Subject: Grinding arm for our welding tables

We make welded steel frames, and the welds are still dressed by hand. We need a six-axis collaborative grinding arm that an operator can teach by guiding its tool and pressing buttons there. We expect to take 100 a year.

It should carry 10 kg, tool included, at 1300 mm from the shoulder axis, and move at 2 m/s at that reach. Taught points should repeat within 0.1 mm. Two people lift it onto the table, so everything, tablet included, must stay under 50 kg. The table has four M8 holes on a 170 mm circle, with two opposite 6 mm pins on the same circle, midway between the holes. The foot has a free circle of 230 mm, cable plug aside.

The tool must press our five-inch fibre discs (22.23 mm bore) on the work with up to 55 N, steady within 10 N, from above and from the side. Frames vary, so it must follow errors of ±10 mm without new teaching. Other tools will follow: keep an ISO 9409-1-50-4-M6 face, and 24 V, 0.5 A on an M8 connector.

Our control box gives 48 V, 25 A peak, and CAN through an M23 plug. The mean draw should stay at 350 W. The table has air at 6 bar. The valves, the stop circuit and the closed, interlocked cell are ours. There is grinding dust, and the arm is hosed down: IP66.

If the power fails, the tool face may sag 50 mm at most, and we must be able to free any joint by hand without power. A failed drive board must be changeable with the arm on the table.

Our wireless 19-inch tablet has VESA 100 threads and should stand beside the arm.

The designer's answer:

**Holding 10 kg at 1300 mm**

The worst pose is the arm stretched out level. I split the reach into an upper arm of 612.7, a forearm of 570.15 and a last wrist offset of 117.15, which add up to 1300. With the wrist turned outward, the tool face gets to 1347, and a load centred 100 mm beyond it to 1428. The payload then asks 10 x 9.81 x 1.43 = 140 N·m of the shoulder. My estimates of the link masses add about 50 for the wrist and flange, 45 for the forearm and 31 for the upper arm, so about 265 N·m in all. The same sum gives about 120 N·m at the elbow and 28 in the wrist.

Strain wave gears suit this: 100:1 in one stage, hollow, with a crossed roller bearing that carries the link. I take three sizes, rated here by the mean torque they bear.

- Base and shoulder: size 32, 281 N·m rated, 433 peak.
- Elbow: size 25, 140 rated, 204 peak.
- Wrists: size 17, 31 rated, 70 peak.

One size down fails at the shoulder, with 140 against 265. A single size throughout would simplify stock, but the large unit weighs 2.66 kg against 0.50. Three of them in the wrist add 6.5 kg at about 1.2 m, or 76 N·m, and the shoulder is then over its rating.

With the flexspline fixed in the housing the true ratio is 101. At 80 % efficiency the frameless motors give 4.3 x 101 x 0.8 = 347 N·m, 194 and 34, all above the need. At 2100 rpm the shoulder turns at 125°/s; I rate it at 120, which is 2.7 m/s at 1300 mm.

For the layout I compare fork joints, held on both sides, with links that lie beside each other. A fork needs a second bearing, and its cheeks limit the fold. Side by side, one bearing takes the whole overhang. The base has the worst of it: the stretched arm tilts its bearing with about 270 N·m, or some 2.3 kN across a race of 118 mm. A crossed roller of this size should take that, which the gear's data sheet must confirm. So each housing is a hollow elbow: the joint's cartridge goes in at one end, a port at the side bolts to the neighbour, and the outer corner is cut off at 45° and closed by a cap. The elbow swings ±165° and the other axes ±360°.

The upper tube is 117 x 3.5 in 6061. Where its ends are bored to 111 the wall is 3, and 265 N·m gives only 9 MPa. Stiffness sets the size: a 60 mm tube of the same wall would bend eight times as much. Turned ends are centred by a land, bonded and cross-pinned, so both joint axes stay parallel.

**Pressing on a surface that isn't where it should be**

The arm could press through its own joints. At full reach 55 N is 72 N·m at the shoulder, and gear friction of a tenth of the rating is an error of about 22 N. The brief allows 10. So the force comes from a small mechanism at the tool.

A linear slide would do it, but its rail sits in the grit. I choose a rocker on two 8 mm pins in lined bushes, swung through 9° by a flat air cylinder. Bore 32, less the 10 mm rod, gives 726 mm² x 0.6 MPa = 435 N. On a lever of at least 36 mm, and with the disc's contact 223 mm out, that is 70 N. The swing gives ±13 mm at the spindle and more at the rim. Two 8 mm pins in 10.5 mm holes end it.

An electric grinder of 900 W would take 19 A of the 25 A supply, so the grinder runs on air. A vane motor gives its 900 W at about half of its 12000 rpm, which is 1.4 N·m. The disc asks about 0.4 x 55 x 0.06 = 1.3. The fibre disc lies on a full backing pad, and its nut sits sunk behind the abrasive face.

Between tool face and mount sits a teaching ring with four buttons. A long button in the flange frees the arm for guiding. The mount with its grinder comes off as one, by four screws.

**When the supply drops out**

A friction brake for 4 N·m at a mean radius of 25 mm and a friction of 0.35 needs 457 N on one face, which a magnet must hold off all day. A 3 W solenoid with a 5 mm pin does the job instead: the pin drops between the teeth of a star on the rotor, twelve up to the elbow and four in the wrists. The rotor can run on by less than one tooth, which is 0.30° at the first three joints and 0.89° in the wrists. With all the joints sagging at once, the levers to the tool face add up to 2.08 m up to the elbow and 0.28 m in the wrists, and the tool face drops less than 16 mm before the pins catch. What it falls while they drop comes on top, and is still to be worked out.

A pin that catches a running rotor would wreck the gear, so the star slips on a tolerance ring at 4, 1.9 or 0.6 N·m. That is 404, 192 and 61 N·m at the joints: above the load, but below the gears' peaks only without friction. At 80 % efficiency the gears bear 404 / 0.8 = 505, 240 and 76 before their stars slip, against 433, 204 and 70, so their data sheets must allow such shocks or the gears must grow. The slip lets the arm settle further as the pins catch it: gear friction aside, the shoulder turns 0.30 x 404 / (404 - 265) = 0.87° in all, or 20 mm at the tool face. The elbow adds 10 and the wrists 8, which makes 38 mm. Four teeth on every star would make it 61 + 30 + 8 = 99. With slip torques 15 % low the same sum passes 50, so these must be tested, and also whether the pins drop into the narrower gaps of the twelve teeth in time. A knob on each pin frees its joint once the cap is off.

**Wires, seals and making a hundred**

Power and CAN run through the hollow joints from one drive board to the next. The lined bores are 20 mm in the arm and 11 mm in the wrists, and the wrist plug of 4.5 x 9.5 just passes, with a diagonal of 10.5. Air hoses stay outside, since one for the grinder's G1/4 inlet would not fit beside the wires in the wrists. Each joint has a magnetic ring on the rotor and another on the output. One step of 18 bits is 1300 x 2π / 262144 = 0.03 mm at full reach.

At each seam a foam ring presses a PTFE ring on the next link, under a rubber band. Caps have foam gaskets, with brass sleeves that set their squeeze.

A hundred arms mean 100 to 300 of each housing. That is too few for die casting, and the room round the corner is awkward to mill from solid. They are sand cast in A356 round one core, with walls of 4.5 to 6, and milled at the fits. The caps are moulded in PC-ABS, as thin double-curved shells. Carriers, adapters and flanges are turned, the brake and heat plates laser cut, and the grinder mount milled. The tablet's stand is folded from 2 mm sheet. Gears, motors, bearings, solenoids, cylinder and grinder are bought.

Each empty housing is bolted to its neighbour from inside, and its cartridge, built on the bench, then slides in from the output side. At the shoulder, twelve M6 at about 13 kN hold 12 x 13 x 0.15 x 34 = 796 N·m by friction. Harness and caps follow, then ring, mount and disc.

**Check against the brief**

- 10 kg at 1300 mm: not shown yet, as the shoulder has only about 6 % in hand on its rating and the wrist 10, with link masses that I must still work out from the model. Motor heat in a long stretched hold is to be tested.
- 2 m/s: met, 2.7.
- 0.1 mm repeatability: to be tested.
- Teaching at the tool: the buttons are there, but the force that guiding takes is to be tested.
- Under 50 kg: met, 43 kg by estimate.
- Foot within 230 mm: met, 204 over the inlet. Table holes and pins: met, four of 9 mm and two of 6 on 170.
- 55 N: not shown yet. Of the 70 I allow 7 for friction in the cylinder and 4 for the grinder's own weight when it presses from the side, so it needs about 5.7 of the 6 bar at the cylinder while the grinder runs. If the line can't keep that up, the bore must grow. Steady within 10 N: to be tested, as the lever's change from 36 to 40 mm takes 3 of them and the cylinder's seals the other 7. A low-friction cylinder would help.
- ±10 mm: met, ±13.
- Fibre discs (22 mm sleeve), 24 V socket (M8, 0.5 A) and tablet stand (holes 100 x 100): met.
- ISO tool face: met, four M6 on 50 mm, with the teaching ring off. Under the ring, another tool needs a plate with a recess, and longer screws.
- 48 V supply, CAN and M23 plug: met, with pins for 35 A. 25 A peak: base and shoulder motors at full torque and speed would take 2 x 946 / 48 = 39 A, so the controller must limit them. 350 W mean: to be tested.
- IP66: to be tested.
- Sag under 50 mm: to be tested. By the sums it is 16 at most until the pins catch, and about 38 with the stars' slip, but it passes 50 if the slip torques are 15 % low. The pins' fall time is not in it. The tolerance rings must be held closer than that, or the stars need more teeth.
- Freeing a joint by hand: met, but four cap screws come out first and someone must hold the link. At the shoulder that takes up to 265 / 1.3 = 204 N, so two people must carry the link there before a third pulls the knob, and a yellow label on the shoulder's cap says so.
- Drive board changed on the table: met, under its cap. A gear or motor comes out only after the link on its output is off.

Some weak spots stay open. The disc has no wheel guard, so a bonded wheel must never be fitted and the closed cell is essential. The buyer must still say if that will do, or a guard is needed. Travel is limited by software alone, and needs hard stops or a safety-rated limit. In some poses the grinder could hit the arm, and only the controller prevents it, so its blocked zones must be proven. The outside hoses can snag until they get clips.

design.py (build123d, millimetres) builds the pieces and their assembly, and ends with product, the parts list, where each made piece names the folder of its shop programs. Part 1 of 4:

FILE: design.py
"""Six-axis collaborative grinding arm: 10 kg, 1300 mm, with a teaching ring and an air grinder on a rocking mount."""

import math
from collections import defaultdict
from types import SimpleNamespace

from build123d import *


# ---------------------------------------------------------------- axes
SHOULDER_HEIGHT = 197
UPPER_ARM = 612.7
FOREARM = 570.15
SHOULDER_OFFSET = 187.5
ELBOW_OFFSET = 148.4
WRIST_OFFSET = 117.15
FLANGE_OFFSET = 115.3
SHOULDER_ANGLE = -30.5  # from upright, forward is positive
ELBOW_ANGLE = 88.5  # from stretched
WRIST_1_ANGLE = SHOULDER_ANGLE + ELBOW_ANGLE - 90  # axis 5 lies level
WRIST_2_ANGLE = 90
WRIST_3_ANGLE = -90
ELBOW_TRAVEL = 165
TRAVEL = 360
GEAR_RATIO = 100
PAYLOAD = 10

# ---------------------------------------------------------------- threads and fits
PITCH = {2.5: 0.45, 3: 0.5, 4: 0.7, 5: 0.8, 6: 1, 8: 1.25}
CLEARANCE = {2.5: 2.9, 3: 3.4, 4: 4.5, 5: 5.5, 6: 6.6, 8: 9}
HEAD = {2.5: 4.5, 3: 5.5, 4: 7, 5: 8.5, 6: 10}
KEY = {2.5: 2, 3: 2.5, 4: 3, 5: 4, 6: 5}
COUNTERBORE = {2.5: 5, 3: 6, 4: 8, 5: 9.5, 6: 11}
# Outside and thickness of what is captive under a screw's head; a lock washer is a wedge-locking pair
WASHERS = {"washer": {3: (7, 0.5), 4: (9, 0.8), 5: (10, 1), 6: (12, 1.6)}, "lock washer": {4: (7.6, 1.8)}}
DOMED_HEAD = {6: (10.5, 3.3, 4)}  # outside, height and key, to ISO 7380
SLEEVE = {3: (4.5, 3.2), 4: (6, 4.2)}  # outside and bore
LEAD_IN = 0.5
PILOT_PLAY, PORT_PLAY, CARTRIDGE_PLAY = 0.04, 0.08, 0.12  # off the diameter of a spigot
GEAR_SEAT_PLAY = 0.06  # on the housing's bore, as the gear unit comes at its size
BOND_PLAY = 0.06
PLUG_GRIP = 0.03
SLIP = 0.02
DOWEL_PRESS = 0.02
BEARING_FIT = 0.01  # on the diameter of a journal
CORD, GLAND_DEPTH, GLAND_W = 1.5, 1.2, 2  # every O-ring is squeezed by a fifth
# Flat snap rings: diameter of the groove, width (inward, if negative) and thickness
SNAP_RINGS = {"SW20": (19.2, 1.75, 1.2), "SW25": (24.2, 1.75, 1.2), "SW35": (33.7, 2.3, 1.5), "SW40": (38.5, 2.3, 1.5), "SB32": (33, -1.75, 1.2), "SB47": (48.2, -2.3, 1.5)}
RING_PLAY, RING_GAP = 0.1, 3.5

# ---------------------------------------------------------------- joint modules
# A joint's own frame: origin where its axis meets the next, z along its axis toward the cap, x out of the side port.
GEAR_SCREWS = 12
SLIDE_RING = 1.5
SEAT_FLANGE, SEAT_SPIGOT, SEAT_WALL, SEAT_PRESS, SEAT_PLAY, SEAT_CLEAR = 1.5, 2, 1.5, 0.06, 0.3, 0.6
TICK_L, TICK_W, TICK_DEPTH = 5, 1.5, 0.5
DIMPLE_X, DIMPLE_R, DIMPLE_DEPTH = -26, 2.5, 0.25
SEAM_PLAY, BAND_CLEAR = 0.1, 0.4
SEAM_FOAM, SEAM_FOAM_SQUEEZED, SEAM_FOAM_W = 3, 2, 5
GASKET, GASKET_SQUEEZED = 1.5, 1
ELBOW_ROWS, CORNER_FULLNESS, RIM_NARROWING = 21, 10, 0.12
CAP_WALL, CAP_LAND, CAP_DRAFT = 2.5, 0.8, 1
BOSS_RISE, PASS_RUN_OUT, CAP_THREAD, CAP_BOSS_WALL = 8, 4, 6.3, 1.5  # the threads of the dry cap screws stay blind
GASKET_W, GASKET_INSET, BAND_STRETCH = 3.5, 0.3, 1.5
CAP_FLOOR, SLEEVE_PRESS = 3, 0.04  # under the heads of the cap screws
SLEEVE_L = GASKET_SQUEEZED + CAP_FLOOR
LABEL_X, LABEL_L, LABEL_W, LABEL_T = -20, 50, 30, 0.2  # on the dome of the shoulder's cap
BEARING_W = 7
TUBE_BEARING_W = 4
BOARD_T = 1.6
POST_ANGLES = (90, 210, 330)
EARTH_ANGLE = POST_ANGLES[2]
BRAKE_ANGLE = 235
BRAKE_TOOTH_ROOT, BRAKE_TOOTH_TIP, BRAKE_TOOTH_FILLET = 6, 3, 2
PORT_ANGLE, MOTOR_ANGLE, TUBE_ANGLE, STACKER_ANGLE = 0, 165, 270, 315  # of the sockets on a drive board
NOTCH_DEPTH, BOSS_NOTCH_DEPTH, BOSS_NOTCH_W = 4, 2, 8
SOLENOID_D, SOLENOID_H, SOLENOID_NOSE, SOLENOID_NOSE_PITCH = 13, 14, 10, 0.75
BRAKE_PIN_D, PLUNGER_D, BRAKE_STROKE, BRAKE_PIN_CLEAR = 5, 7, 4, 0.6
RELEASE_D, RELEASE_KNOB, RELEASE_KNOB_H, RELEASE_HOLE = 3, 5, 3, 6
STAR_PLAY, HUB_FLANGE, SLIP_RING_W, SLIP_GROOVE_W, SLIP_STRIP, SLIP_WAVES = 0.2, 1.5, 2.4, 2.5, 0.2, 24
HEAT_PLATE_T, TRANSISTOR_H = 2, 1
GROMMET_LIP, GROMMET_SKIN, GROMMET_SLIT, LINER_WALL = 2, 0.8, 0.3, 0.5
AIR_GAP = 0.6
MAGNET_OVERHANG = 2
ADAPTER_SPIGOT, GEAR_PILOT, SPLINE_REGISTER = 1.5, 1.5, 1
OUTPUT_LIP, OUTPUT_RELIEF, TUBE_STOP = 2, 1.5, 2
FLEXSPLINE_WALL, GEAR_PLAY, CAM_BALLS = 0.6, 0.1, 23
NOSE_WALL, NOSE_END, WINDING_ROOM, BACK_WALL = 2.5, 4, 4, 5
BEARING_SHOULDER = 3.5  # on the diameter, for the inner ring
CAST_STOCK, CAST_FILLET = 1.5, 3

# The stack behind the motor, measured from the inner face of the carrier's back wall
RECESS_FLOOR = 10.7
TEETH_LOW, TEETH_HIGH = 13, 16
CARRIER_TOP = 17
BRAKE_PLATE_T = 3
SHAFT_END = 16
TUBE_BEARING_LEVEL = 17.5
CODE_RING_T, CODE_RECESS, CODE_SHOULDER = 2, 1, 1
READER_H, READER_GAP = 0.9, 0.5  # a reading chip's height, and the air between it and its code ring
SHORT_POST = SimpleNamespace(h=6, stud=8, thread=5, grams=1.2)
LONG_POST = SimpleNamespace(h=10, stud=6, thread=7.5, grams=1.7)
POST_SCREW_L = 6
ENCODER_LEVEL = CARRIER_TOP + BRAKE_PLATE_T + SHORT_POST.h
DRIVE_LEVEL = ENCODER_LEVEL + BOARD_T + LONG_POST.h
HEAT_LEVEL = DRIVE_LEVEL + BOARD_T + SHORT_POST.h
HUB_TOP = ENCODER_LEVEL - READER_H - READER_GAP - CODE_RING_T
OUTPUT_RING_LEVEL = ENCODER_LEVEL + BOARD_T + READER_H + READER_GAP
KNOB_LEVEL = 54

# Connectors: width, length and height of the socket, the plug's head, the pitch of the poles, and the solder pins (x, y, diameter)
SMALL_PINS = [(x, y, 0.6) for x in (-1.1, 1.1) for y in (0.8, -0.8)]  # two for the CAN pair, two for its screen
ARM_BUS = SimpleNamespace(name="Arm bus", w=6, l=15, h=6, head=3, pitch=4, pins=[(0, 4, 1.8), (0, -4, 1.8), *SMALL_PINS])
ARM_PHASES = SimpleNamespace(name="Arm motor", w=6, l=14, h=6, head=3, pitch=4, pins=[(0, y, 1.8) for y in (4, 0, -4)])
WRIST_BUS = SimpleNamespace(name="Wrist bus", w=4.5, l=9.5, h=6, head=3, pitch=3, pins=[(0, 3, 1.2), (0, -3, 1.2), *SMALL_PINS])  # passes a bore of 11
WRIST_PHASES = SimpleNamespace(name="Wrist motor", w=5, l=10.5, h=6, head=3, pitch=3, pins=[(0, y, 1.2) for y in (3, 0, -3)])
TWO_POLE = SimpleNamespace(name="Two-pole", w=4, l=6, h=5, head=2, pitch=2, pins=[])
FOUR_POLE = SimpleNamespace(name="Four-pole", w=4, l=8, h=5, head=2, pitch=1.5, pins=[])
FIVE_POLE = SimpleNamespace(name="Five-pole", w=4, l=9.5, h=5, head=2, pitch=1.5, pins=[])
STACKER = SimpleNamespace(name="Stacking", w=4, l=8, h=7, head=LONG_POST.h - 7, pitch=1.27, pins=[])
PLUG_NOSE, SOCKET_WALL, PIN_TAIL, PIN_PLAY = 3, 0.7, 0.8, 0.25
BRAKE_SOCKET_ASIDE, BRAKE_SOCKET_INSET = 19, 2.5
THIN_WIRE = 0.8

# Joints 1 to 3 share one stack, and the wrists another
ARM_STACK = SimpleNamespace(
    name="Arm", journal=35, bearing_d=47, bearing="6807", shaft_bore=27, tube_d=25, tube_bore=21, tube_bearing_d=32, tube_bearing="6705",
    washer=(46.6, 39.2, 0.6, 2.2), washer_free=3.5, washer_grams=2.3, hub_d=43, teeth=12, tooth_root=49, wheel_d=64, brake_r=30, recess_d=66, post_r=36, post_m=3, post_af=5.5,
    board_d=80, board_hole=22, port_notch=0, wire_d=3, socket_r=23.5, stacker_r=26, boss_corner=(12.5, 29), boss_angles=(53, -53), lead_slot=10, bus=ARM_BUS, phases=ARM_PHASES, pad=(22, 14, 22),
    code_d=45, code_bore=29, reader_r=18.5, press=0.06, star_bore=40, slip_seat=38, shaft_ring="SW35", bore_ring="SB47", hub_ring="SW40", grommet=(20, 15, 25))
WRIST_STACK = SimpleNamespace(
    name="Wrist", journal=20, bearing_d=32, bearing="6804", shaft_bore=16, tube_d=15, tube_bore=12, tube_bearing_d=21, tube_bearing="6702",
    washer=(31.6, 26.4, 0.4, 1.6), washer_free=3, washer_grams=0.7, hub_d=28, teeth=4, tooth_root=33, wheel_d=48, brake_r=22, recess_d=50, post_r=27.5, post_m=2.5, post_af=4.5,
    board_d=61, board_hole=11, port_notch=3, wire_d=2, socket_r=19.5, stacker_r=17.5, boss_corner=(12.5, 16.2), boss_angles=(42, -42), lead_slot=6, bus=WRIST_BUS, phases=WRIST_PHASES, pad=(15, 9, 17),
    code_d=29, code_bore=16, reader_r=11.25, press=0.04, star_bore=25, slip_seat=23.5, shaft_ring="SW20", bore_ring="SB32", hub_ring="SW25", grommet=(16, 12, 21))


def module(**sizes):
    """The sizes of one joint module, and the levels along its axis that follow from them."""
    s = SimpleNamespace(**sizes)
    s.r = s.d / 2
    s.foam_z = -s.main - s.gap + SLIDE_RING
    s.neck_end = s.foam_z + SEAM_FOAM_SQUEEZED + SEAT_FLANGE
    s.foam_bore = s.neck_d - 1 - 2 * SEAM_FOAM_W
    s.spline_z = s.gear_z - s.spline_h
    s.output_z = s.spline_z - s.output_t
    s.recess = -s.output_z - s.main - s.gap
    s.grip = s.port - s.recess - s.port_seat
    s.adapter_z = s.gear_z + s.race_w + s.brim_t
    s.pilot_d = s.race_d + 2
    s.carrier_z = s.adapter_z + s.adapter_t
    s.seat_z = s.carrier_z + s.carrier_flange
    s.ring_top = s.seat_z + s.ring_h
    s.stack_z = s.carrier_z + ADAPTER_SPIGOT + 1 + s.winding_h
    s.back_z = s.stack_z + s.stack_h + s.winding_h + WINDING_ROOM
    s.front_bearing_z = s.adapter_z - BEARING_W + 1
    s.cam_top = s.gear_z - 1
    s.cam_bore = s.stack.journal - 1
    s.lead_r = s.motor_d / 2 - s.rim - s.lead_d
    s.spline_seat = s.output_z + s.gear_m + 0.5
    return s


# Cap rows: far x, far z, near x, near z, half width. Dome: x and z of its centre, its radius, the radius of its edge.
SHOULDER = module(
    name="Shoulder", stack=ARM_STACK, d=151, wall=6, main=91.5, port=88.5, gap=7.5, cut=21, neck_d=146, ring_h=15, pass_d=122,
    cap_rows=[(-77.5, -22, 51, 78.5, 72), (-78, 8, 46, 82, 68.5), (-76.5, 36, 40, 86, 63), (-74, 66, 31, 94, 55)], dome=(34, -117, 202, 7),
    cap_screws=(60, 42), cap_m=4, cap_screw_l=10, cap_pocket=13,
    frame=32, gear_d=142, gear_circle=132, gear_m=5, gear_screw_l=45, holding_screw_l=40, gear_z=-81, race_d=118, race_w=23, brim_t=3, pitch_d=81.3,
    spline_d=110, spline_h=14, spline_circle=100, spline_screw_l=30, adapter_t=4, carrier_flange=5, carrier_d=121,
    output_d=114, output_t=14, port_circle=68, port_screws=12, port_m=6, port_screw_l=20, port_washers=True, port_seat=69.5, spot_d=13, port_hole=44, dowel=(5, 16), dowel_r=38.5, port_seal=130,
    motor_d=115, stack_h=25, winding_h=6.5, motor_gap_d=87, rotor_bore=72, rim=2.8, slots=24, poles=28, lead_d=2.6,
    motor_nm=4.3, motor_rpm=2100, amps=33, motor_grams=(549, 370, 367), gear_grams=(800, 930, 450, 180, 300), rated=281, peak=433, speed=120, slip_nm=4)
ELBOW = module(
    name="Elbow", stack=ARM_STACK, d=118, wall=5, main=72, port=61, gap=15.4, cut=15, neck_d=114, ring_h=12, pass_d=93,
    cap_rows=[(-60, -17, 42.5, 62.5, 56.5), (-60, 7, 38.5, 66, 54), (-59, 30, 33, 70, 50), (-57, 55, 26, 78, 44)], dome=(17, -52, 121, 5),
    cap_screws=(46, 35), cap_m=3, cap_screw_l=10, cap_pocket=7.5,
    frame=25, gear_d=110, gear_circle=102, gear_m=4, gear_screw_l=35, holding_screw_l=30, gear_z=-68, race_d=91, race_w=18, brim_t=3, pitch_d=63.5,
    spline_d=85, spline_h=11, spline_circle=77, spline_screw_l=25, adapter_t=3, carrier_flange=4, carrier_d=91,
    output_d=89, output_t=11, port_circle=52, port_screws=12, port_m=5, port_screw_l=16, port_washers=True, port_seat=52, spot_d=11, port_hole=32, dowel=(4, 12), dowel_r=30, port_seal=100,
    motor_d=85, stack_h=23, winding_h=5.5, motor_gap_d=63, rotor_bore=51, rim=2.2, slots=18, poles=20, lead_d=2,
    motor_nm=2.4, motor_rpm=3100, amps=23, motor_grams=(291, 170, 191), gear_grams=(380, 400, 205, 105, 110), rated=140, peak=204, speed=180, slip_nm=1.9)
WRIST = module(
    name="Wrist", stack=WRIST_STACK, d=92, wall=4.5, main=58, port=47.5, gap=11.65, cut=2, neck_d=86, ring_h=11, pass_d=62,
    cap_rows=[(-47, -19, 40, 52, 45.5), (-47, 5, 34.5, 58, 43.5), (-46, 28, 28, 64.5, 40.5), (-43.5, 53.5, 18, 74.5, 35)], dome=(75.5, -216.5, 290, 3),
    cap_screws=(40.5, 22), cap_m=3, cap_screw_l=10, cap_pocket=7.5,
    frame=17, gear_d=80, gear_circle=74, gear_m=3, gear_screw_l=28, holding_screw_l=25, gear_z=-59, race_d=65, race_w=13, brim_t=3, pitch_d=43.2,
    spline_d=60, spline_h=8, spline_circle=54, spline_screw_l=20, adapter_t=3, carrier_flange=4, carrier_d=61,
    output_d=64, output_t=8.5, port_circle=42, port_screws=8, port_m=4, port_screw_l=12, port_washers=False, port_seat=36.15, spot_d=8, port_hole=26, dowel=(3, 10), dowel_r=21, port_seal=75,
    motor_d=50, stack_h=14, winding_h=4, motor_gap_d=35, rotor_bore=26, rim=1.6, slots=18, poles=20, lead_d=1.4,
    motor_nm=0.42, motor_rpm=3800, amps=10, motor_grams=(69, 43, 49), gear_grams=(170, 165, 80, 45, 39), rated=31, peak=70, speed=180, slip_nm=0.6)

# The elbow bend has two ports of the elbow's size and a low cover
BEND = SimpleNamespace(**{**vars(ELBOW), "main": ELBOW.port, "cut": 6, "cap_screws": (50, 31)})
BEND.cap_rows = [(-61, -48, 48, 61, 56), (-61, -38, 38, 61, 51)]
BEND.dome = (300, -300, 439, 2)

# ---------------------------------------------------------------- base
FOOT_D, FOOT_RIM = 196, 10
BASE_H = SHOULDER_HEIGHT - SHOULDER.main - SHOULDER.gap
BASE_KNEE, BASE_WAIST = (95, 21), 73  # the flare runs from this radius and height up to the waist
FOOT_CIRCLE, FOOT_M, FOOT_T = 170, 8, 19
SCOOP_R, SCOOP_CENTRE = 16, 93
BASE_ROOM_D, FOOT_PIN, FOOT_PIN_DEPTH = 136, 6, 10
COVER_D, COVER_T, COVER_Z, COVER_PLAY, COVER_SEAL = 157, 3, 7, 0.5, 138  # under the foot
COVER_CIRCLE, COVER_SCREWS, COVER_M, COVER_SCREW_L = 148, 6, 3, 10
INLET_Z, INLET_M, INLET_PITCH, INLET_SEAT, INLET_FLANGE, INLET_DEPTH = 42, 25, 1.5, 82, 32, 14  # at the back

# ---------------------------------------------------------------- tubes
# Collar: top of its cylinder and of its cone, from the joint's axis. Haunch: between wall and floor inside collar and end; that of the
# forearm's end reaches in over its spigot. Walls, seats, laps, cross pins, haunches and floors
UPPER_TUBE = SimpleNamespace(d=117, wall=3.5, seat=111, collar_d=149, collar=(106, 134), lap=35, haunch=(2, 2), pin_angle=90, length=UPPER_ARM, foot=SHOULDER, head=ELBOW)
FORE_TUBE = SimpleNamespace(d=92, wall=3, seat=87, collar_d=120, collar=(84, 112), lap=30, haunch=(2, 12), pin_angle=270, length=FOREARM, foot=ELBOW, head=WRIST)
TUBE_BOND, TUBE_LAND, TUBE_LAND_PLAY = 0.4, 5, 0.05
TUBE_PIN, TUBE_PIN_L, TUBE_PIN_AT = 6, 10, 18
SPIGOT_WALL = 4
HEAD_RIM = 3

# ---------------------------------------------------------------- tool, from the flange face with z up
# Tool face to ISO 9409-1-50-4-M6
ISO_CIRCLE, ISO_M, ISO_RECESS, ISO_RIM, ISO_PIN = 50, 6, 31.5, 63, 6
ISO_RECESS_DEPTH, ISO_RIM_H, ISO_PIN_DEPTH = 6, 5.3, 7
DIAMOND_LAND, DIAMOND_W, DIAMOND_PLAY = 1.8, 4.5, 0.01  # of the pin that enters the tool face
HUB_FACE = FLANGE_OFFSET - WRIST.main - WRIST.gap
FLANGE_SEAM = HUB_FACE - WRIST.port + WRIST.port_seat
FLANGE_ROOM_D, FLANGE_FLOOR, HUB_SPIGOT, ISO_THREAD = 70, 14, 4, 10.5
FLANGE_SCREW_R, FLANGE_SCREWS, FLANGE_SCREW_M, FLANGE_SCREW_L, FLANGE_SCREW_BITE = 40.5, 4, 3, 25, 6
CONTACT_M, CONTACT_PITCH, CONTACT_D, CONTACT_FLANGE, CONTACT_THREAD, CONTACT_TRACKS = 12, 1, 16, 2, 6, 1.5  # between flange and ring
GUIDE_Z, GUIDE_W, GUIDE_H, GUIDE_SCREWS, GUIDE_SEAT, GUIDE_BACK, GUIDE_SCREW_L = 22, 24, 10, 37, 38, 25, 12
GUIDE_GASKET, GUIDE_FRONT = 1, FLANGE_ROOM_D / 2 - 0.8
TOOL_SOCKET_Z, TOOL_SOCKET_M, TOOL_SOCKET_SEAT, TOOL_SOCKET_FLANGE, TOOL_SOCKET_DEPTH = 23, 10, 43.5, 13, 12
TOOL_BOARD_D, TOOL_POST_R, TOOL_PLUG_X, TOOL_SIDE_SOCKET = 48, 19.5, 2.5, 10
TOOL_BOARD_Z = FLANGE_FLOOR + SHORT_POST.h
FLANGE_SCREW_SEAT = FLANGE_SEAM + FLANGE_SCREW_BITE - FLANGE_SCREW_L

RING_D, RING_H, RING_COLLAR, RING_BORE, RING_SPIGOT = 73, 28, 80, 22, 3
RING_LIP, RING_FLARE = 4.5, 5
RING_TOP_SEAL, RING_LOW_SEAL = 35, 24
BUTTON_Z, BUTTON_M, BUTTON_PITCH, BUTTON_HEAD, BUTTON_DEPTH, BUTTON_SEAT = -13, 10, 0.75, 14.5, 7, 35.6
BUTTON_KEY, BUTTON_WIRE_HOLE = 11.5, 4
BUTTONS = {"Red": (-106,), "Green": (-74,), "Blue": (180, 0)}

BLOCK_L, BLOCK_W, BLOCK_H, PLATE_T, PLATE_CORNER = 104, 88, 20, 10, 4
BLOCK_TOP = -RING_H - PLATE_T
BLOCK_LOW = BLOCK_TOP - BLOCK_H
BLOCK_SLOT_L, BLOCK_SLOT_W, BLOCK_SLOT_DEPTH, BLOCK_SLOT_Z = 35, 5, 4, -54
BLOCK_SCREWS, BLOCK_SCREW_L, BLOCK_SCREW_GRIP, BLOCK_PINS = (84, 66), 16, 6, 68  # heads and pins
BLOCK_ROOM, BLOCK_ROOM_DEPTH, BLOCK_ROOM_CORNER = 2, 5, 3.5  # round the cylinder
TOOL_SCREW_L, TOOL_SCREW_BITE, ISO_PIN_L = 45, 9, 12
TOOL_SCREW_SEAT = TOOL_SCREW_BITE - TOOL_SCREW_L
HEAD_POCKET = BLOCK_TOP - TOOL_SCREW_SEAT + ISO_M + 0.5
LUG_SCREW_L, LUG_SCREW_BITE = 20, 7
LUG_SCREW_SEAT = BLOCK_LOW - LUG_SCREW_BITE + LUG_SCREW_L
TONGUE_W, TONGUE_T, TONGUE_TOP, TONGUE_LET_IN, TONGUE_CORNER = 49, 10, -40, 1.4, 4
TONGUE_SCREWS, TONGUE_SCREW_Z, TONGUE_SCREW_M, TONGUE_SCREW_L, TONGUE_GRIP = 32, -50, 5, 12, 4
TONGUE_Y = BLOCK_W / 2 - TONGUE_LET_IN
PIVOT_Z, PIVOT_PIN, PIVOT_PIN_L, BUSH_D, BUSH_L, BUSH_FLANGE, BUSH_FLANGE_T = -106.5, 8, 22, 10, 7.5, 15, 1  # pins and bushes
PIVOT_PIN_DEPTH = PIVOT_PIN_L - BUSH_L - 0.5
ROCK_ANGLE, ROCK_TRAVEL = 3.5, 9
ROCK_RANGE = [ROCK_ANGLE - ROCK_TRAVEL / 2, ROCK_ANGLE + ROCK_TRAVEL / 2]
STOP_R, STOP_PIN, STOP_PIN_L, STOP_PIN_DEPTH, STOP_HOLE, STOP_HOLE_DEPTH = 16, 8, 22, 16, 10.5, 6  # a pin in a wider hole ends the swing
# The rod's side of the piston presses the disc on: 435 N on a lever of 36 or more, which is 70 N at the disc's rim
CYLINDER_BORE, CYLINDER_STROKE, CYLINDER_SPARE, CYLINDER_SWING, AIR_BAR = 32, 10, 2, [-1, 5], 6

# The rocker's own frame has its origin on the pivot
ROCKER_TOP, GRINDER_Z, CLAMP_R, CLAMP_GAP = 19.5, -24.5, 41.5, 1
CLAMP_SCREW_X, CLAMP_SCREW_Y, CLAMP_SCREW_M, CLAMP_SCREW_L, CLAMP_GRIP = (-41, 0, 41), 35, 5, 22, 13
KEYHOLE_Z, KEYHOLE_D, KEYHOLE_DEPTH, KEYHOLE_SLOT, KEYHOLE_GROOVE = -3.5, 9, 10, 5, 1.5
FORK_BOSS, FORK_END, FORK_LOW, FORK_W, FORK_R, FORK_SCREWS, FORK_SCREW_Z = (-66, 23), -74, 8, 35, 8, 24, 13.5
FORK_PIN, CHEEK_TOP, CHEEKS_W, CHEEK_FILLET = (-67, 35.5), 41.5, 20, 6.5
LUG_PIN, LUG_R, LUG_W, LUG_SCREW_X, LUG_SCREWS = (40, -67), 11, 32, 46, 21
FORK_SCREW_L, FORK_GRIP, FORK_SLOT_Z, LUG_WEB = 20, 12, 28, 2.5
EYE_W, EYE_R, EYE_PLAY, EYE_PIN, SMALL_M = 10, 6, 0.4, 5, 4
CYLINDER_FRONT, CYLINDER_BACK, CYLINDER_H, CYLINDER_W, ROD_D, ROD_GUIDE = -44, 27, 24, 48, 10, 30
AIR_PORT_M, AIR_PORT_DEPTH, AIR_PORT_INSET = 5, 6, 9  # at the back of the cylinder
FITTING = SimpleNamespace(tube=4, thread=4, af=8, hex_h=4, d=10.5, axis=12, reach=18.5, insert=15, orifice=2.5)

# Grinder: radius and place along its barrel, then its head
GRINDER_D = 60
GRINDER_TAIL = [(0, -133), (18, -133, 1.5), (22.5, -88), (25, -87), (25.5, -70), (28.5, -66), (28.5, -62), (27.5, -61), (30, -58)]
GRINDER_NECK = [(30, 66, 2), (24, 68), (24, 78)]
HEAD_R, HEAD_START, HEAD_X, HEAD_DROP, HEAD_BEND = 33, 90, 164, 66, 41
DISC_D, DISC_T, SPINDLE_M, SPINDLE_PITCH = 127, 4, 14, 2  # the thickness is that of fibre disc and backing pad together
DISC_HUB, DISC_HUB_H, SPINDLE_D, SPINDLE_FLATS = 30, 14, 20, 17
FIBRE_T, DISC_BORE, DISH_D, DISH_FLOOR, DISH_DEPTH = 0.8, 22.23, 58, 39, 3  # a five-inch fibre disc with the standard 7/8 inch bore
PAD_CONE, PAD_WEB, PAD_SOCKET, PAD_PLAY = 7, 2, 3, 0.3
DISC_NUT = SimpleNamespace(d=38, t=2, sleeve=22, gap=0.5, pins=30, pin_d=4)
DISC_FACE = -DISC_HUB_H - DISC_T
NUT_SEAT, NUT_TOP = DISC_FACE + DISH_DEPTH, -PAD_WEB - DISC_NUT.gap
SPINDLE_Z = DISC_HUB_H - HEAD_DROP - 1
LOCK = SimpleNamespace(z=-43.5, d=5, stroke=4, collar=9, collar_at=(22, 25), stem=7, button=12, button_at=(38, 40))  # at the back of the head

# ---------------------------------------------------------------- teaching tablet, beside the arm
TABLET_W, TABLET_H, TABLET_T, TABLET_CORNER, TABLET_RIM, SCREEN_PLAY = 414, 280, 10, 16, 4, 1.2
TABLET_SLOPE, TABLET_FOOT = 47, (500, -452)
STAND_W, STAND_L, STAND_FRONT, STAND_SIDE, STAND_T, STAND_INSET = 255, 190, 48, 45, 2, 4
STAND_LEG = STAND_FRONT + (STAND_L - STAND_T) * math.tan(math.radians(TABLET_SLOPE))  # at the back
STAND_LEG_W = 205
STAND_EDGE = STAND_W - 4 * STAND_T - 2
TRIM_R, TRIM_H, TRIM_GRIP = 3, 7, 0.2  # rubber on the two edges that stand on the table
VESA, VESA_M, VESA_THREAD, VESA_SCREW_L, VESA_Y = 100, 4, 7, 10, 115  # VESA 100 threads in the tablet's back


# ================================================================ helpers
UP = (Align.CENTER, Align.CENTER, Align.MIN)
DOWN = (Align.CENTER, Align.CENTER, Align.MAX)
PORT_AXES = Location(Plane(origin=(0, 0, 0), x_dir=(0, 0, 1), z_dir=(1, 0, 0)))  # z out of the port, x toward the cap
OVER = Rot(180, 0, 0)


def polar(r, angle):
    return r * math.cos(math.radians(angle)), r * math.sin(math.radians(angle))


def broken(outline):
    """The corners of a half section (radius, height); a third number chamfers that corner."""
    points = []
    for before, here, after in zip(outline[-1:] + outline[:-1], outline, outline[1:] + outline[:1]):
        for other in (before, after) if len(here) > 2 else ():
            share = here[2] / math.dist(here[:2], other[:2])
            points.append(tuple(a + (b - a) * share for a, b in zip(here[:2], other[:2])))
        if len(here) == 2:
            points.append(here)
    return points


def section(outline):
    """A half section, ready to revolve about z."""
    return Face(Wire.make_polygon([(r, 0, z) for r, z in broken(outline)]))


def ring(outer, inner, low, high):
    return [(inner / 2, low), (outer / 2, low), (outer / 2, high), (inner / 2, high)]


def eased(outline):
    return [(r, z, 0.25) for r, z in outline]


def gland(bore):
    """The radius of a recess that holds an O-ring by its outside."""
    return bore / 2 + CORD + 0.2


def ring_groove(size, seat, low):
    """The groove of a snap ring in a diameter: the radii of its rim and its root, its lower wall and its width."""
    root, _, t = SNAP_RINGS[size]
    return seat / 2, root / 2, low, round(t + RING_PLAY, 2)


def drilled(d, depth):
    """A hole down from each of the current locations."""
    Cylinder(d / 2, depth, align=DOWN, mode=Mode.SUBTRACT)


def tapped(m, depth):
    """A blind thread with its core hole."""
    drilled(m, depth)
    drilled(m - PITCH[m], depth + 2 * PITCH[m])


def seated(d, depth):
    """A bore with a lead-in."""
    drilled(d, depth)
    Cone(d / 2 - LEAD_IN, d / 2 + LEAD_IN, 2 * LEAD_IN, align=DOWN, mode=Mode.SUBTRACT)


def oval(far, near, half_width, arcs=1):
    """An ellipse across y, between two points (x, z)."""
    a, b = Vector(far[0], 0, far[1]), Vector(near[0], 0, near[1])
    middle, along = (a + b) / 2, (b - a) / 2
    side = Vector(0, half_width, 0)
    corners = [middle + along * u + side * v for u, v in ((1, 0), (1, 1), (0, 1), (-1, 1), (-1, 0), (-1, -1), (0, -1), (1, -1), (1, 0))]
    n = 8 // arcs
    weights, knots = [math.sqrt(0.5) if k % 2 else 1 for k in range(n + 1)], [0, *[k // 2 for k in range(n + 2)], n // 2]
    return Wire([Edge.make_bspline(corners[k:k + n + 1], knots, 2, weights) for k in range(0, 8, n)])


def elbow_body(s, wall=0.0):
    """The mitred elbow of a housing: ovals that fan out round its inner corner."""
    r, rows = s.r - wall, []
    for k in range(ELBOW_ROWS):
        t = k / (ELBOW_ROWS - 1)
        slope = [min(1, 2 - 2 * t), min(1, 2 * t)]
        corner = sum(v ** CORNER_FULLNESS for v in slope) ** (-1 / CORNER_FULLNESS)
        throat = math.hypot(*slope) ** -1
        far = (s.port - (s.port + r) * slope[0] * corner, -s.main + (s.main + r) * slope[1] * corner)
        near = (s.port - (s.port - r) * slope[0] * throat, -s.main + (s.main - r) * slope[1] * throat)
        rows.append(oval(far, near, r, arcs=2))
    return Solid.make_loft(rows)


def cap_plane(s, lift=0.0):
    """The slanted seat of a cap: x runs up it toward the port, z out of the housing."""
    return Plane(origin=(-s.cut / 2, 0, s.cut / 2), x_dir=(1, 0, 1), z_dir=(-1, 0, 1)).offset(lift)


def cap_screw_spots(s):
    along, across = s.cap_screws
    return [(u, v) for u in (-along, along) for v in (-across, across)]


def rim_size(s):
    """Half the length and half the width of a cap's rim."""
    return (s.r - s.cut / 2) * math.sqrt(2), math.sqrt(s.r ** 2 - s.cut ** 2 / 4) - RIM_NARROWING * s.cut


def cap_body(s, wall=0.0):
    """A cap's outside, or with a wall its room, in the frame of its seat: a loft from the rim, closed by a leaning dome and drafted from the rim."""
    half, width = rim_size(s)
    seat, low = cap_plane(s), 0 if wall else GASKET_SQUEEZED
    ends = [seat.from_local_coords((u, 0, low - 0.2)) for u in (-half - CAP_LAND, half + CAP_LAND)]
    rows = []
    for far_x, far_z, near_x, near_z, half_width in [(ends[0].X, ends[0].Z, ends[1].X, ends[1].Z, width + CAP_LAND), *s.cap_rows]:
        share = 1.3 * wall / math.hypot(near_x - far_x, near_z - far_z)
        dx, dz = (near_x - far_x) * share, (near_z - far_z) * share
        rows.append(oval((far_x + dx, far_z + dz), (near_x - dx, near_z - dz), half_width - 1.1 * wall))
    x, z, radius, edge = s.dome
    dome = Solid.make_sphere(radius - wall, Plane(origin=(x, 0, z), x_dir=(0, 0, -1), z_dir=(0, 1, 0)))
    body = (Solid.make_loft(rows) & dome).solid()
    if edge and not wall:
        crown = body.faces().filter_by(GeomType.SPHERE)[0].edges()
        body = body.chamfer(edge, None, crown) if s is WRIST else body.fillet(edge, crown)
    levels = [(z, wall + (z - low) * math.tan(math.radians(CAP_DRAFT))) for z in (low, s.d)]
    drafted = Solid.make_loft([oval((inset - half, z), (half - inset, z), width - inset) for z, inset in levels], ruled=True)
    return (seat.location.inverse() * body & drafted).solid()


def port_pattern(s):
    return PolarLocations(s.port_circle / 2, s.port_screws, 180 / s.port_screws)


def port_spots(s, z):
    return [(*polar(s.port_circle / 2, (k + 0.5) * 360 / s.port_screws), z) for k in range(s.port_screws)]


def port_features(s, at):
    """The face that every link offers a gear's output: a pilot recess, a screw circle, a dowel hole and the cables' way."""
    with Locations(at * Pos(0, 0, s.port)):
        seated(s.output_d, s.recess)
        drilled(s.port_hole, s.port - s.port_seat + 2 * CAST_STOCK)
        with port_pattern(s):
            drilled(CLEARANCE[s.port_m], s.port - s.port_seat + 2 * CAST_STOCK)
        with Locations((s.dowel_r, 0)):
            drilled(s.dowel[0] + SLIP, s.port - s.port_seat + 2 * CAST_STOCK)


def spot_faces(s, at):
    """Seats for the heads of the port screws, cut from inside."""
    with Locations(at * Pos(0, 0, s.port_seat)):
        with port_pattern(s):
            drilled(s.spot_d, s.port_seat)


def output_threads(s, depth):
    """What a port screws to: a circle of threads and a dowel's seat, down from the current location."""
    with port_pattern(s):
        drilled(s.port_m, depth)
    with Locations((s.dowel_r, 0)):
        drilled(s.dowel[0] - DOWEL_PRESS, depth)


def gear_angles():
    """The screws that hold a cartridge in its housing, and the two that hold it together on the bench and whose tips clock it."""
    angles = [k * 360 // GEAR_SCREWS for k in range(GEAR_SCREWS)]
    return [a for a in angles if a % 180], [0, 180]


def radial(angle, r, z):
    """A place on a barrel, with z pointing outward."""
    return Rot(0, 0, angle) * Pos(r, 0, z) * Rot(0, 90, 0)


# ================================================================ castings
def cast_room(s, floor):
    """The cored room of a housing: above its floor, behind its port's web, with bosses for the cap screws."""
    with BuildPart() as room:
        add(elbow_body(s, s.wall))
        with Locations((s.port_seat - CAST_STOCK, 0, floor)):
            Box(2 * s.d, 2 * s.d, 2 * s.d, align=(Align.MAX, Align.CENTER, Align.MIN), mode=Mode.INTERSECT)
        fillet(room.edges().filter_by(lambda e: any(e in f.edges() for f in room.faces().filter_by(GeomType.PLANE))), CAST_FILLET)
        with BuildSketch(cap_plane(s, BOSS_RISE)):
            for u, v in cap_screw_spots(s):
                with Locations((u, v)):
                    Circle(s.cap_m + 1.5)
                    Rectangle(2 * s.cap_m + 3, s.r, align=(Align.CENTER, Align.MIN if v > 0 else Align.MAX))
        extrude(amount=-s.r, mode=Mode.SUBTRACT)
    return room.part


def housing(s):
    mounting, holding = gear_angles()
    with BuildPart() as part:
        add(elbow_body(s))
        add(cast_room(s, s.ring_top), mode=Mode.SUBTRACT)
        split(bisect_by=cap_plane(s), keep=Keep.BOTTOM)
        with Locations((0, 0, s.neck_end)):
            Cylinder(s.neck_d / 2, -s.main - s.neck_end, align=UP)
        with Locations(Pos(0, 0, s.neck_end) * OVER):
            seated(s.gear_d + GEAR_SEAT_PLAY, s.seat_z - s.neck_end)
            drilled(s.pass_d, s.ring_top + PASS_RUN_OUT - s.neck_end)
        for a in mounting:
            with Locations(Pos(*polar(s.gear_circle / 2, a), s.seat_z) * OVER):
                tapped(s.gear_m, gear_thread(s, a))
        with Locations(*[Pos(*polar(s.gear_circle / 2, a), s.seat_z) * OVER for a in holding]):
            drilled(CLEARANCE[s.gear_m], s.gear_m + 2)
        port_features(s, PORT_AXES)
        spot_faces(s, PORT_AXES)
        with Locations(cap_plane(s)), Locations(*cap_screw_spots(s)):
            tapped(s.cap_m, CAP_THREAD)
    return part.part


def gear_thread(s, angle):
    """The depth of a gear screw's thread; near the low end of the cap's seat it runs through."""
    depth = s.gear_screw_l - (s.seat_z - s.gear_z) + 1.5 * PITCH[s.gear_m]
    metal = polar(s.gear_circle / 2, angle)[0] + s.cut - s.seat_z
    return depth if metal > depth + s.gear_m else metal + s.gear_m


def make_shoulder_housing():
    return housing(SHOULDER)


def tick_spot(s):
    return 0, TICK_DEPTH - TICK_W / 2 - s.r


def make_elbow_housing():
    with BuildPart() as part:
        add(housing(ELBOW))
        with Locations((*tick_spot(ELBOW), TICK_L - ELBOW.main)):  # the joint's zero mark
            drilled(TICK_W, TICK_L)
    return part.part


def make_wrist_housing():
    return housing(WRIST)


def make_elbow_bend():
    s = BEND
    with BuildPart() as part:
        add(elbow_body(s))
        add(cast_room(s, CAST_STOCK - s.port_seat), mode=Mode.SUBTRACT)
        split(bisect_by=cap_plane(s), keep=Keep.BOTTOM)
        for at in (PORT_AXES, OVER):
            port_features(s, at)
            spot_faces(s, at)
        with Locations(cap_plane(s)), Locations(*cap_screw_spots(s)):
            tapped(s.cap_m, CAP_THREAD)
    return part.part


def base_outline():
    s, web = SHOULDER, BASE_H - SHOULDER.port + SHOULDER.port_seat
    return [(COVER_D / 2, 0, LEAD_IN), (FOOT_D / 2, 0, LEAD_IN), (FOOT_D / 2, FOOT_RIM), BASE_KNEE, (s.r + 0.5, BASE_WAIST), (s.r, BASE_H, LEAD_IN),
            (s.output_d / 2, BASE_H, LEAD_IN), (s.output_d / 2, BASE_H - s.recess), (s.port_hole / 2, BASE_H - s.recess, LEAD_IN), (s.port_hole / 2, web, 1),
            (BASE_ROOM_D / 2, web, 4), (BASE_ROOM_D / 2, COVER_Z + GLAND_DEPTH), (gland(COVER_SEAL), COVER_Z + GLAND_DEPTH), (gland(COVER_SEAL), COVER_Z), (COVER_D / 2, COVER_Z)]


def cover_spots():
    return [polar(COVER_CIRCLE / 2, k * 360 / COVER_SCREWS) for k in range(COVER_SCREWS)]


def make_base():
    with BuildPart() as part:
        revolve(section(base_outline()), Axis.Z)
        port_features(SHOULDER, Pos(0, 0, BASE_H - SHOULDER.port))
        with Locations((0, 0, FOOT_T)):
            with PolarLocations(SCOOP_CENTRE, 4, 45):
                Cylinder(SCOOP_R, BASE_H, align=UP, mode=Mode.SUBTRACT)
            with PolarLocations(FOOT_CIRCLE / 2, 4, 45):  # four M8 bolts of the table
                drilled(CLEARANCE[FOOT_M], FOOT_T)
        with Locations(radial(90, INLET_SEAT, INLET_Z)):
            Cylinder(INLET_FLANGE / 2 + 1, FOOT_D / 4, align=UP, mode=Mode.SUBTRACT)
            drilled(INLET_M, FOOT_D / 8)
        with Locations(OVER), PolarLocations(FOOT_CIRCLE / 2, 2):  # two pins of the table
            drilled(FOOT_PIN + SLIP, FOOT_PIN_DEPTH)
        with Locations(*[Pos(x, y, COVER_Z) * OVER for x, y in cover_spots()]):
            tapped(COVER_M, COVER_SCREW_L - COVER_T + 1)
    return part.part


def make_base_cover():
    with BuildPart() as part:
        with BuildSketch():
            Circle((COVER_D - COVER_PLAY) / 2)
            with Locations(*cover_spots()):
                Circle(CLEARANCE[COVER_M] / 2, mode=Mode.SUBTRACT)
        extrude(amount=COVER_T)
    return part.part


# ================================================================ caps, gaskets and seams
def drafted_posts(s, r, low):
    """Cones about the cap's screws, from a level upward."""
    with Locations(*[(u, v, low) for u, v in cap_screw_spots(s)]):
        Cone(r, r + s.r * math.tan(math.radians(CAP_DRAFT)), s.r, align=UP, mode=Mode.SUBTRACT)


def cap_room(s):
    with BuildPart() as room:
        add(cap_body(s, CAP_WALL))
        drafted_posts(s, s.cap_pocket / 2 + CAP_BOSS_WALL, -1)
    return room.part


def dimple_centre(s):
    x, z, radius, _ = s.dome
    lean, out = math.asin((DIMPLE_X - x) / radius), radius + DIMPLE_R - DIMPLE_DEPTH
    return cap_plane(s).to_local_coords(Vector(x + out * math.sin(lean), 0, z + out * math.cos(lean)))


def cap_outside(s):
    with BuildPart() as part:
        add(cap_body(s))
        drafted_posts(s, s.cap_pocket / 2, SLEEVE_L)
        with Locations(*[(u, v, 2 * SLEEVE_L) for u, v in cap_screw_spots(s)]):
            drilled(SLEEVE[s.cap_m][0] - SLEEVE_PRESS, 2 * SLEEVE_L)
        if s is WRIST:
            with Locations(dimple_centre(s)):
                Sphere(DIMPLE_R, mode=Mode.SUBTRACT)
    return part.part


def cap(s):
    with BuildPart() as part:
        add(cap_outside(s))
        add(cap_room(s), mode=Mode.SUBTRACT)
    return part.part


def cap_sleeve(m):
    # Pressed into the cap, it passes through the gasket, sets its squeeze and takes the screw's force off the plastic
    outside, bore = SLEEVE[m]
    return turned([(bore / 2, 0), (outside / 2, 0, 0.2), (outside / 2, SLEEVE_L, 0.2), (bore / 2, SLEEVE_L)])


def make_shoulder_cap():
    return cap(SHOULDER)


def make_elbow_cap():
    return cap(ELBOW)


def make_wrist_cap():
    return cap(WRIST)


def make_bend_cap():
    return cap(BEND)


def make_release_label():
    # A film on the dome of the shoulder's cap, in the frame of the cap's seat
    x, z, radius, _ = SHOULDER.dome
    joint_frame, inside = cap_plane(SHOULDER).location.inverse(), radius + BOND_PLAY / 2
    with BuildPart() as part:
        with Locations(joint_frame * Pos(x, 0, z)):
            Sphere(inside + LABEL_T)
            Sphere(inside, mode=Mode.SUBTRACT)
        with Locations(joint_frame * Pos(LABEL_X, 0, 0)):
            Box(LABEL_W, LABEL_L, SHOULDER.d, align=UP, mode=Mode.INTERSECT)
    return part.part

def gasket(s):
    # Lies flat in the frame of the cap's seat
    half, width = rim_size(s)
    with BuildPart() as part:
        with BuildSketch():
            Ellipse(half - 1.5 * CAP_WALL, width - GASKET_W)
            with Locations(*cap_screw_spots(s)):
                Circle(s.cap_m + 1.5, mode=Mode.SUBTRACT)
            for u, v in cap_screw_spots(s):
                with Locations((u, v)):
                    Rectangle(2 * s.cap_m + 3, s.r, align=(Align.CENTER, Align.MIN if v > 0 else Align.MAX), mode=Mode.SUBTRACT)
        opening = extrude(amount=GASKET, mode=Mode.PRIVATE)
        with BuildSketch():
            Ellipse(half - GASKET_INSET, width - GASKET_INSET)
            with Locations(*cap_screw_spots(s)):
                Circle(SLEEVE[s.cap_m][0] / 2 + 0.1, mode=Mode.SUBTRACT)
        extrude(amount=GASKET)
        add(opening, mode=Mode.SUBTRACT)
    return part.part


def make_shoulder_gasket():
    return gasket(SHOULDER)


def make_elbow_gasket():
    return gasket(ELBOW)


def make_wrist_gasket():
    return gasket(WRIST)


def make_bend_gasket():
    return gasket(BEND)


def turned(outline, grooves=()):
    with BuildPart() as part:
        revolve(section(outline), Axis.Z)
        for rim, root, low, width in grooves:
            revolve(section(ring(2 * rim, 2 * root, low, low + width)), Axis.Z, mode=Mode.SUBTRACT)
    return part.part


def band_outline(s):
    # It has the bore that it is moulded to, and the outside that it has once it is on
    low, bore = BAND_CLEAR - s.main - s.gap, s.neck_d - BAND_STRETCH
    return [(bore / 2, low), (s.r, low, 0.4), (s.r, -s.main, 0.4), (bore / 2, -s.main)]


def make_shoulder_band():
    return turned(band_outline(SHOULDER))


def make_elbow_band():
    return turned(band_outline(ELBOW))


def make_wrist_band():
    return turned(band_outline(WRIST))


def seal_seat_outline(s):
    """Pressed into the housing's mouth behind the cartridge, it backs the foam's whole width; its wall guides foam and slide ring."""
    guide, spigot = (s.foam_bore - SEAT_PLAY) / 2, (s.gear_d + GEAR_SEAT_PLAY + SEAT_PRESS) / 2
    low, face, top = SEAT_CLEAR - s.main - s.gap, s.neck_end - SEAT_FLANGE, s.neck_end + SEAT_SPIGOT
    return [(guide - SEAT_WALL, low), (guide, low, 0.3), (guide, face), (s.neck_d / 2, face, 0.3), (s.neck_d / 2, s.neck_end), (spigot, s.neck_end),
            (spigot, top, 0.3), (guide - SEAT_WALL, top)]


def make_shoulder_seal_seat():
    return turned(seal_seat_outline(SHOULDER))


def make_elbow_seal_seat():
    return turned(seal_seat_outline(ELBOW))


def make_wrist_seal_seat():
    return turned(seal_seat_outline(WRIST))


def slide_ring(s):
    # The band grips its rim, and it slides on the next link's face
    return turned(ring(s.neck_d, s.foam_bore, 0, SLIDE_RING))


def make_shoulder_slide_ring():
    return slide_ring(SHOULDER)


def make_elbow_slide_ring():
    return slide_ring(ELBOW)


def make_wrist_slide_ring():
    return slide_ring(WRIST)


def seam_foam(s):
    # Stuck to the seal seat and squeezed by a third, it seals the seam and presses the slide ring on
    return turned(ring(s.foam_bore + 2 * SEAM_FOAM_W, s.foam_bore, 0, SEAM_FOAM))


def make_shoulder_seam_foam():
    return seam_foam(SHOULDER)


def make_elbow_seam_foam():
    return seam_foam(ELBOW)


def make_wrist_seam_foam():
    return seam_foam(WRIST)


# ================================================================ tubes
def tube_span(t):
    return t.collar[1], t.length - t.head.port - SEAM_PLAY - HEAD_RIM


def tube_outline(t):
    """Both ends are faced and bored."""
    (low, high), bore, seat, deep = tube_span(t), t.d / 2 - t.wall, t.seat / 2, t.lap + 1
    return [(seat, low, LEAD_IN), (t.d / 2, low), (t.d / 2, high), (seat, high, LEAD_IN), (seat, high - deep), (bore, high - deep), (bore, low + deep), (seat, low + deep)]


def tube_pins(t):
    """The cross pins at a tube's foot and head. They lie on one line, and so make the axes of its two joints parallel."""
    low, high = tube_span(t)
    return [radial(t.pin_angle, t.d / 2, z) for z in (low + TUBE_PIN_AT, high - TUBE_PIN_AT)]


def link_tube(t):
    with BuildPart() as part:
        revolve(section(tube_outline(t)), Axis.Z)
        with Locations(*tube_pins(t)):
            drilled(TUBE_PIN + SLIP, TUBE_PIN_L)
    return part.part


def tube_butt(t, s, flared):
    return t.collar[1] if flared else s.port + SEAM_PLAY + HEAD_RIM


def tube_end_outline(t, s, flared):
    """A turned end that is centred in a tube by a land, bonded and pinned; z runs from the axis of the joint that it is screwed to."""
    low, face, butt = s.port - s.recess, s.port + SEAM_PLAY, tube_butt(t, s, flared)
    spigot, land, lap_r, room = (s.output_d - PORT_PLAY) / 2, (t.seat - TUBE_LAND_PLAY) / 2, (t.seat - TUBE_BOND) / 2, (t.seat - TUBE_BOND) / 2 - SPIGOT_WALL
    outside = [(t.collar_d / 2, face, LEAD_IN), (t.collar_d / 2, t.collar[0])] if flared else [(t.d / 2, face, 0.3)]
    return [(s.port_hole / 2, low, 1), (spigot, low, LEAD_IN), (spigot, face), *outside, (t.d / 2, butt), (land, butt), (land, butt + TUBE_LAND), (lap_r, butt + TUBE_LAND + 1),
            (lap_r, butt + t.lap, 1), (room, butt + t.lap), (room, low + s.output_t, t.haunch[0 if flared else 1]), (s.port_hole / 2, low + s.output_t, 1)]


def tube_end_pin(t, s, flared):
    return radial(t.pin_angle if flared else -t.pin_angle, t.seat / 2, tube_butt(t, s, flared) + TUBE_PIN_AT)


def tube_end(t, s, flared):
    with BuildPart() as part:
        revolve(section(tube_end_outline(t, s, flared)), Axis.Z)
        with Locations((0, 0, s.port - s.recess + s.output_t)):
            output_threads(s, s.output_t)
        with Locations(tube_end_pin(t, s, flared)):
            drilled(TUBE_PIN - DOWEL_PRESS, TUBE_PIN_L)
        groove = ring(s.port_seal + CORD + GLAND_W, s.port_seal + CORD - GLAND_W, s.port, s.port + GLAND_DEPTH)  # for an O-ring
        revolve(section(groove), Axis.Z, mode=Mode.SUBTRACT)
    return part.part


def make_upper_tube():
    return link_tube(UPPER_TUBE)


def make_upper_collar():
    return tube_end(UPPER_TUBE, SHOULDER, True)


def make_upper_end():
    return tube_end(UPPER_TUBE, ELBOW, False)


def make_forearm_tube():
    return link_tube(FORE_TUBE)


def make_forearm_collar():
    return tube_end(FORE_TUBE, ELBOW, True)


def make_forearm_end():
    return tube_end(FORE_TUBE, WRIST, False)


# ================================================================ made pieces inside the joints
def post_spots(st):
    return [polar(st.post_r, a) for a in POST_ANGLES]


def spline_spots(s):
    return [polar(s.spline_circle / 2, (k + 0.5) * 360 / GEAR_SCREWS) for k in range(GEAR_SCREWS)]


def gear_holes(s, top):
    with Locations((0, 0, top)), PolarLocations(s.gear_circle / 2, GEAR_SCREWS):
        drilled(CLEARANCE[s.gear_m], top - s.gear_z)


def notch(angle, r, width, corner):
    """An opening from a radius outward."""
    with Locations(Rot(0, 0, angle) * Pos(r, 0)):
        RectangleRounded(SHOULDER.r, width, corner, align=(Align.MIN, Align.CENTER), mode=Mode.SUBTRACT)


def output_outline(s):
    st, r, lip = s.stack, (s.output_d - PORT_PLAY) / 2, s.spline_z + OUTPUT_LIP
    relief, floor, seat = max(s.pitch_d, s.port_circle + s.port_m) / 2 + 1, s.spline_z - OUTPUT_RELIEF, (st.tube_d - SLIP - st.press) / 2
    return [(st.tube_bore / 2, s.output_z, 1), (r, s.output_z, LEAD_IN), (r, lip, 0.3), (s.spline_d / 2, lip, LEAD_IN), (s.spline_d / 2, s.spline_z), (relief, s.spline_z),
            (relief, floor), (seat, floor, LEAD_IN), (seat, s.output_z + TUBE_STOP), (st.tube_bore / 2, s.output_z + TUBE_STOP)]


def output_flange(s):
    with BuildPart() as part:
        revolve(section(output_outline(s)), Axis.Z)
        with Locations((0, 0, s.spline_z)):
            output_threads(s, s.output_t)
        with Locations((0, 0, s.spline_seat)), Locations(*spline_spots(s)):
            drilled(COUNTERBORE[s.gear_m], s.output_t)
            Cylinder(CLEARANCE[s.gear_m] / 2, s.spline_z - s.spline_seat, align=UP, mode=Mode.SUBTRACT)
    return part.part


def make_shoulder_output_flange():
    return output_flange(SHOULDER)


def make_elbow_output_flange():
    return output_flange(ELBOW)


def make_wrist_output_flange():
    return output_flange(WRIST)


def output_tube_outline(s):
    """Pressed into the flange, it shields the wires from the rotor, slides in its bearing and carries the output's code ring on a shoulder."""
    st, low, shoulder = s.stack, s.output_z + TUBE_STOP, s.back_z + OUTPUT_RING_LEVEL
    journal, bonded, bore, top = (st.tube_d - SLIP) / 2, (st.tube_d - CODE_SHOULDER - BOND_PLAY) / 2, st.tube_bore / 2, shoulder + CODE_RING_T
    return [(bore, low), (journal, low, LEAD_IN), (journal, shoulder, 0.2), (bonded, shoulder), (bonded, top, 0.3), (bore, top, LEAD_IN)]


def make_shoulder_output_tube():
    return turned(output_tube_outline(SHOULDER))


def make_elbow_output_tube():
    return turned(output_tube_outline(ELBOW))


def make_wrist_output_tube():
    return turned(output_tube_outline(WRIST))


def adapter_outline(s):
    """Its pilot centres the motor in the gear. It holds the rotor's front bearing both ways, between a lip and a snap ring."""
    st, r, top, step = s.stack, (s.gear_d - CARTRIDGE_PLAY) / 2, s.carrier_z + ADAPTER_SPIGOT, s.adapter_z - GEAR_PILOT
    seat, nose, lip = st.bearing_d / 2, s.front_bearing_z - NOSE_END, s.front_bearing_z + BEARING_W + RING_PLAY
    pilot, spigot = (s.pilot_d - SLIP) / 2, (s.motor_d + BOND_PLAY - SLIP) / 2
    return [(seat, nose, LEAD_IN), (seat + NOSE_WALL, nose, LEAD_IN), (seat + NOSE_WALL, step), (pilot, step, 0.3), (pilot, s.adapter_z), (r, s.adapter_z), (r, s.carrier_z),
            (spigot, s.carrier_z), (spigot, top, 0.3), (s.motor_d / 2 - NOSE_WALL, top), (s.motor_d / 2 - NOSE_WALL, s.carrier_z), (seat - 1.5, s.carrier_z, 0.3),
            (seat - 1.5, lip), (seat, lip)]


def adapter_groove(s):
    size = s.stack.bore_ring
    return ring_groove(size, s.stack.bearing_d, s.front_bearing_z - SNAP_RINGS[size][2])


def adapter(s):
    with BuildPart() as part:
        add(turned(adapter_outline(s), [adapter_groove(s)]))
        gear_holes(s, s.carrier_z)
    return part.part


def make_shoulder_adapter():
    return adapter(SHOULDER)


def make_elbow_adapter():
    return adapter(ELBOW)


def make_wrist_adapter():
    return adapter(WRIST)


def carrier_outline(s):
    st, r, top = s.stack, (s.gear_d - CARTRIDGE_PLAY) / 2, s.back_z + CARRIER_TOP
    bore, room, stator_top = (s.motor_d + BOND_PLAY) / 2, s.motor_d / 2 - s.rim + 1, s.stack_z + s.stack_h
    lip, spring_seat = st.bearing_d / 2 - 3, s.back_z + BEARING_W + st.washer[3]
    step = [(s.carrier_d / 2, s.back_z + BACK_WALL, 1), (st.board_d / 2, s.back_z + BACK_WALL)] if s.carrier_d > st.board_d else []
    return [(bore, s.carrier_z, LEAD_IN), (r, s.carrier_z), (r, s.seat_z, LEAD_IN), (s.carrier_d / 2, s.seat_z), *step, (st.board_d / 2, top, LEAD_IN),
            (st.recess_d / 2, top), (st.recess_d / 2, s.back_z + RECESS_FLOOR), (lip, s.back_z + RECESS_FLOOR), (lip, spring_seat), (st.bearing_d / 2, spring_seat),
            (st.bearing_d / 2, s.back_z, LEAD_IN), (room, s.back_z), (room, stator_top), (bore, stator_top)]


def lead_slot_start(s):
    return s.lead_r - s.lead_d - 0.5


def carrier(s):
    st, (mounting, holding) = s.stack, gear_angles()
    with BuildPart() as part:
        revolve(section(carrier_outline(s)), Axis.Z)
        for angles, d in ((mounting, CLEARANCE[s.gear_m]), (holding, s.gear_m)):
            with Locations(*[(*polar(s.gear_circle / 2, a), s.seat_z) for a in angles]):
                drilled(d, s.carrier_flange)
        with Locations((0, 0, s.back_z + CARRIER_TOP)), Locations(*post_spots(st)):
            tapped(st.post_m, SHORT_POST.stud - BRAKE_PLATE_T + 1)
        with BuildSketch(Plane.XY.offset(s.back_z - WINDING_ROOM)):  # way of the motor's leads
            with Locations(Rot(0, 0, MOTOR_ANGLE) * Pos(lead_slot_start(s), 0)):
                RectangleRounded(s.r, st.lead_slot, 2, align=(Align.MIN, Align.CENTER))
        extrude(amount=CARRIER_TOP + WINDING_ROOM, mode=Mode.SUBTRACT)
    return part.part


def make_shoulder_motor_carrier():
    return carrier(SHOULDER)


def make_elbow_motor_carrier():
    return carrier(ELBOW)


def make_wrist_motor_carrier():
    return carrier(WRIST)


def shaft_outline(s):
    st, low, top = s.stack, s.spline_z + 1, s.back_z + SHAFT_END
    cam, journal, shoulder = (s.cam_bore + st.press) / 2, (st.journal + BEARING_FIT) / 2, (st.journal + BEARING_SHOULDER) / 2
    seat, front = (s.rotor_bore - BOND_PLAY) / 2, s.front_bearing_z + BEARING_W
    rotor_low, rotor_top = s.stack_z - MAGNET_OVERHANG, s.stack_z + s.stack_h + MAGNET_OVERHANG
    return [(st.shaft_bore / 2, low), (cam, low, LEAD_IN), (cam, s.cam_top), (journal, s.cam_top), (journal, front), (shoulder, front), (shoulder, rotor_low - 2),
            (seat + 1.5, rotor_low - 2), (seat + 1.5, rotor_low), (seat, rotor_low), (seat, rotor_top, LEAD_IN), (shoulder, rotor_top), (shoulder, s.back_z),
            (journal, s.back_z), (journal, top, LEAD_IN), (st.shaft_bore / 2, top)]


def shaft_groove(s):
    size = s.stack.shaft_ring
    return ring_groove(size, s.stack.journal + BEARING_FIT, s.front_bearing_z - SNAP_RINGS[size][2] - RING_PLAY)
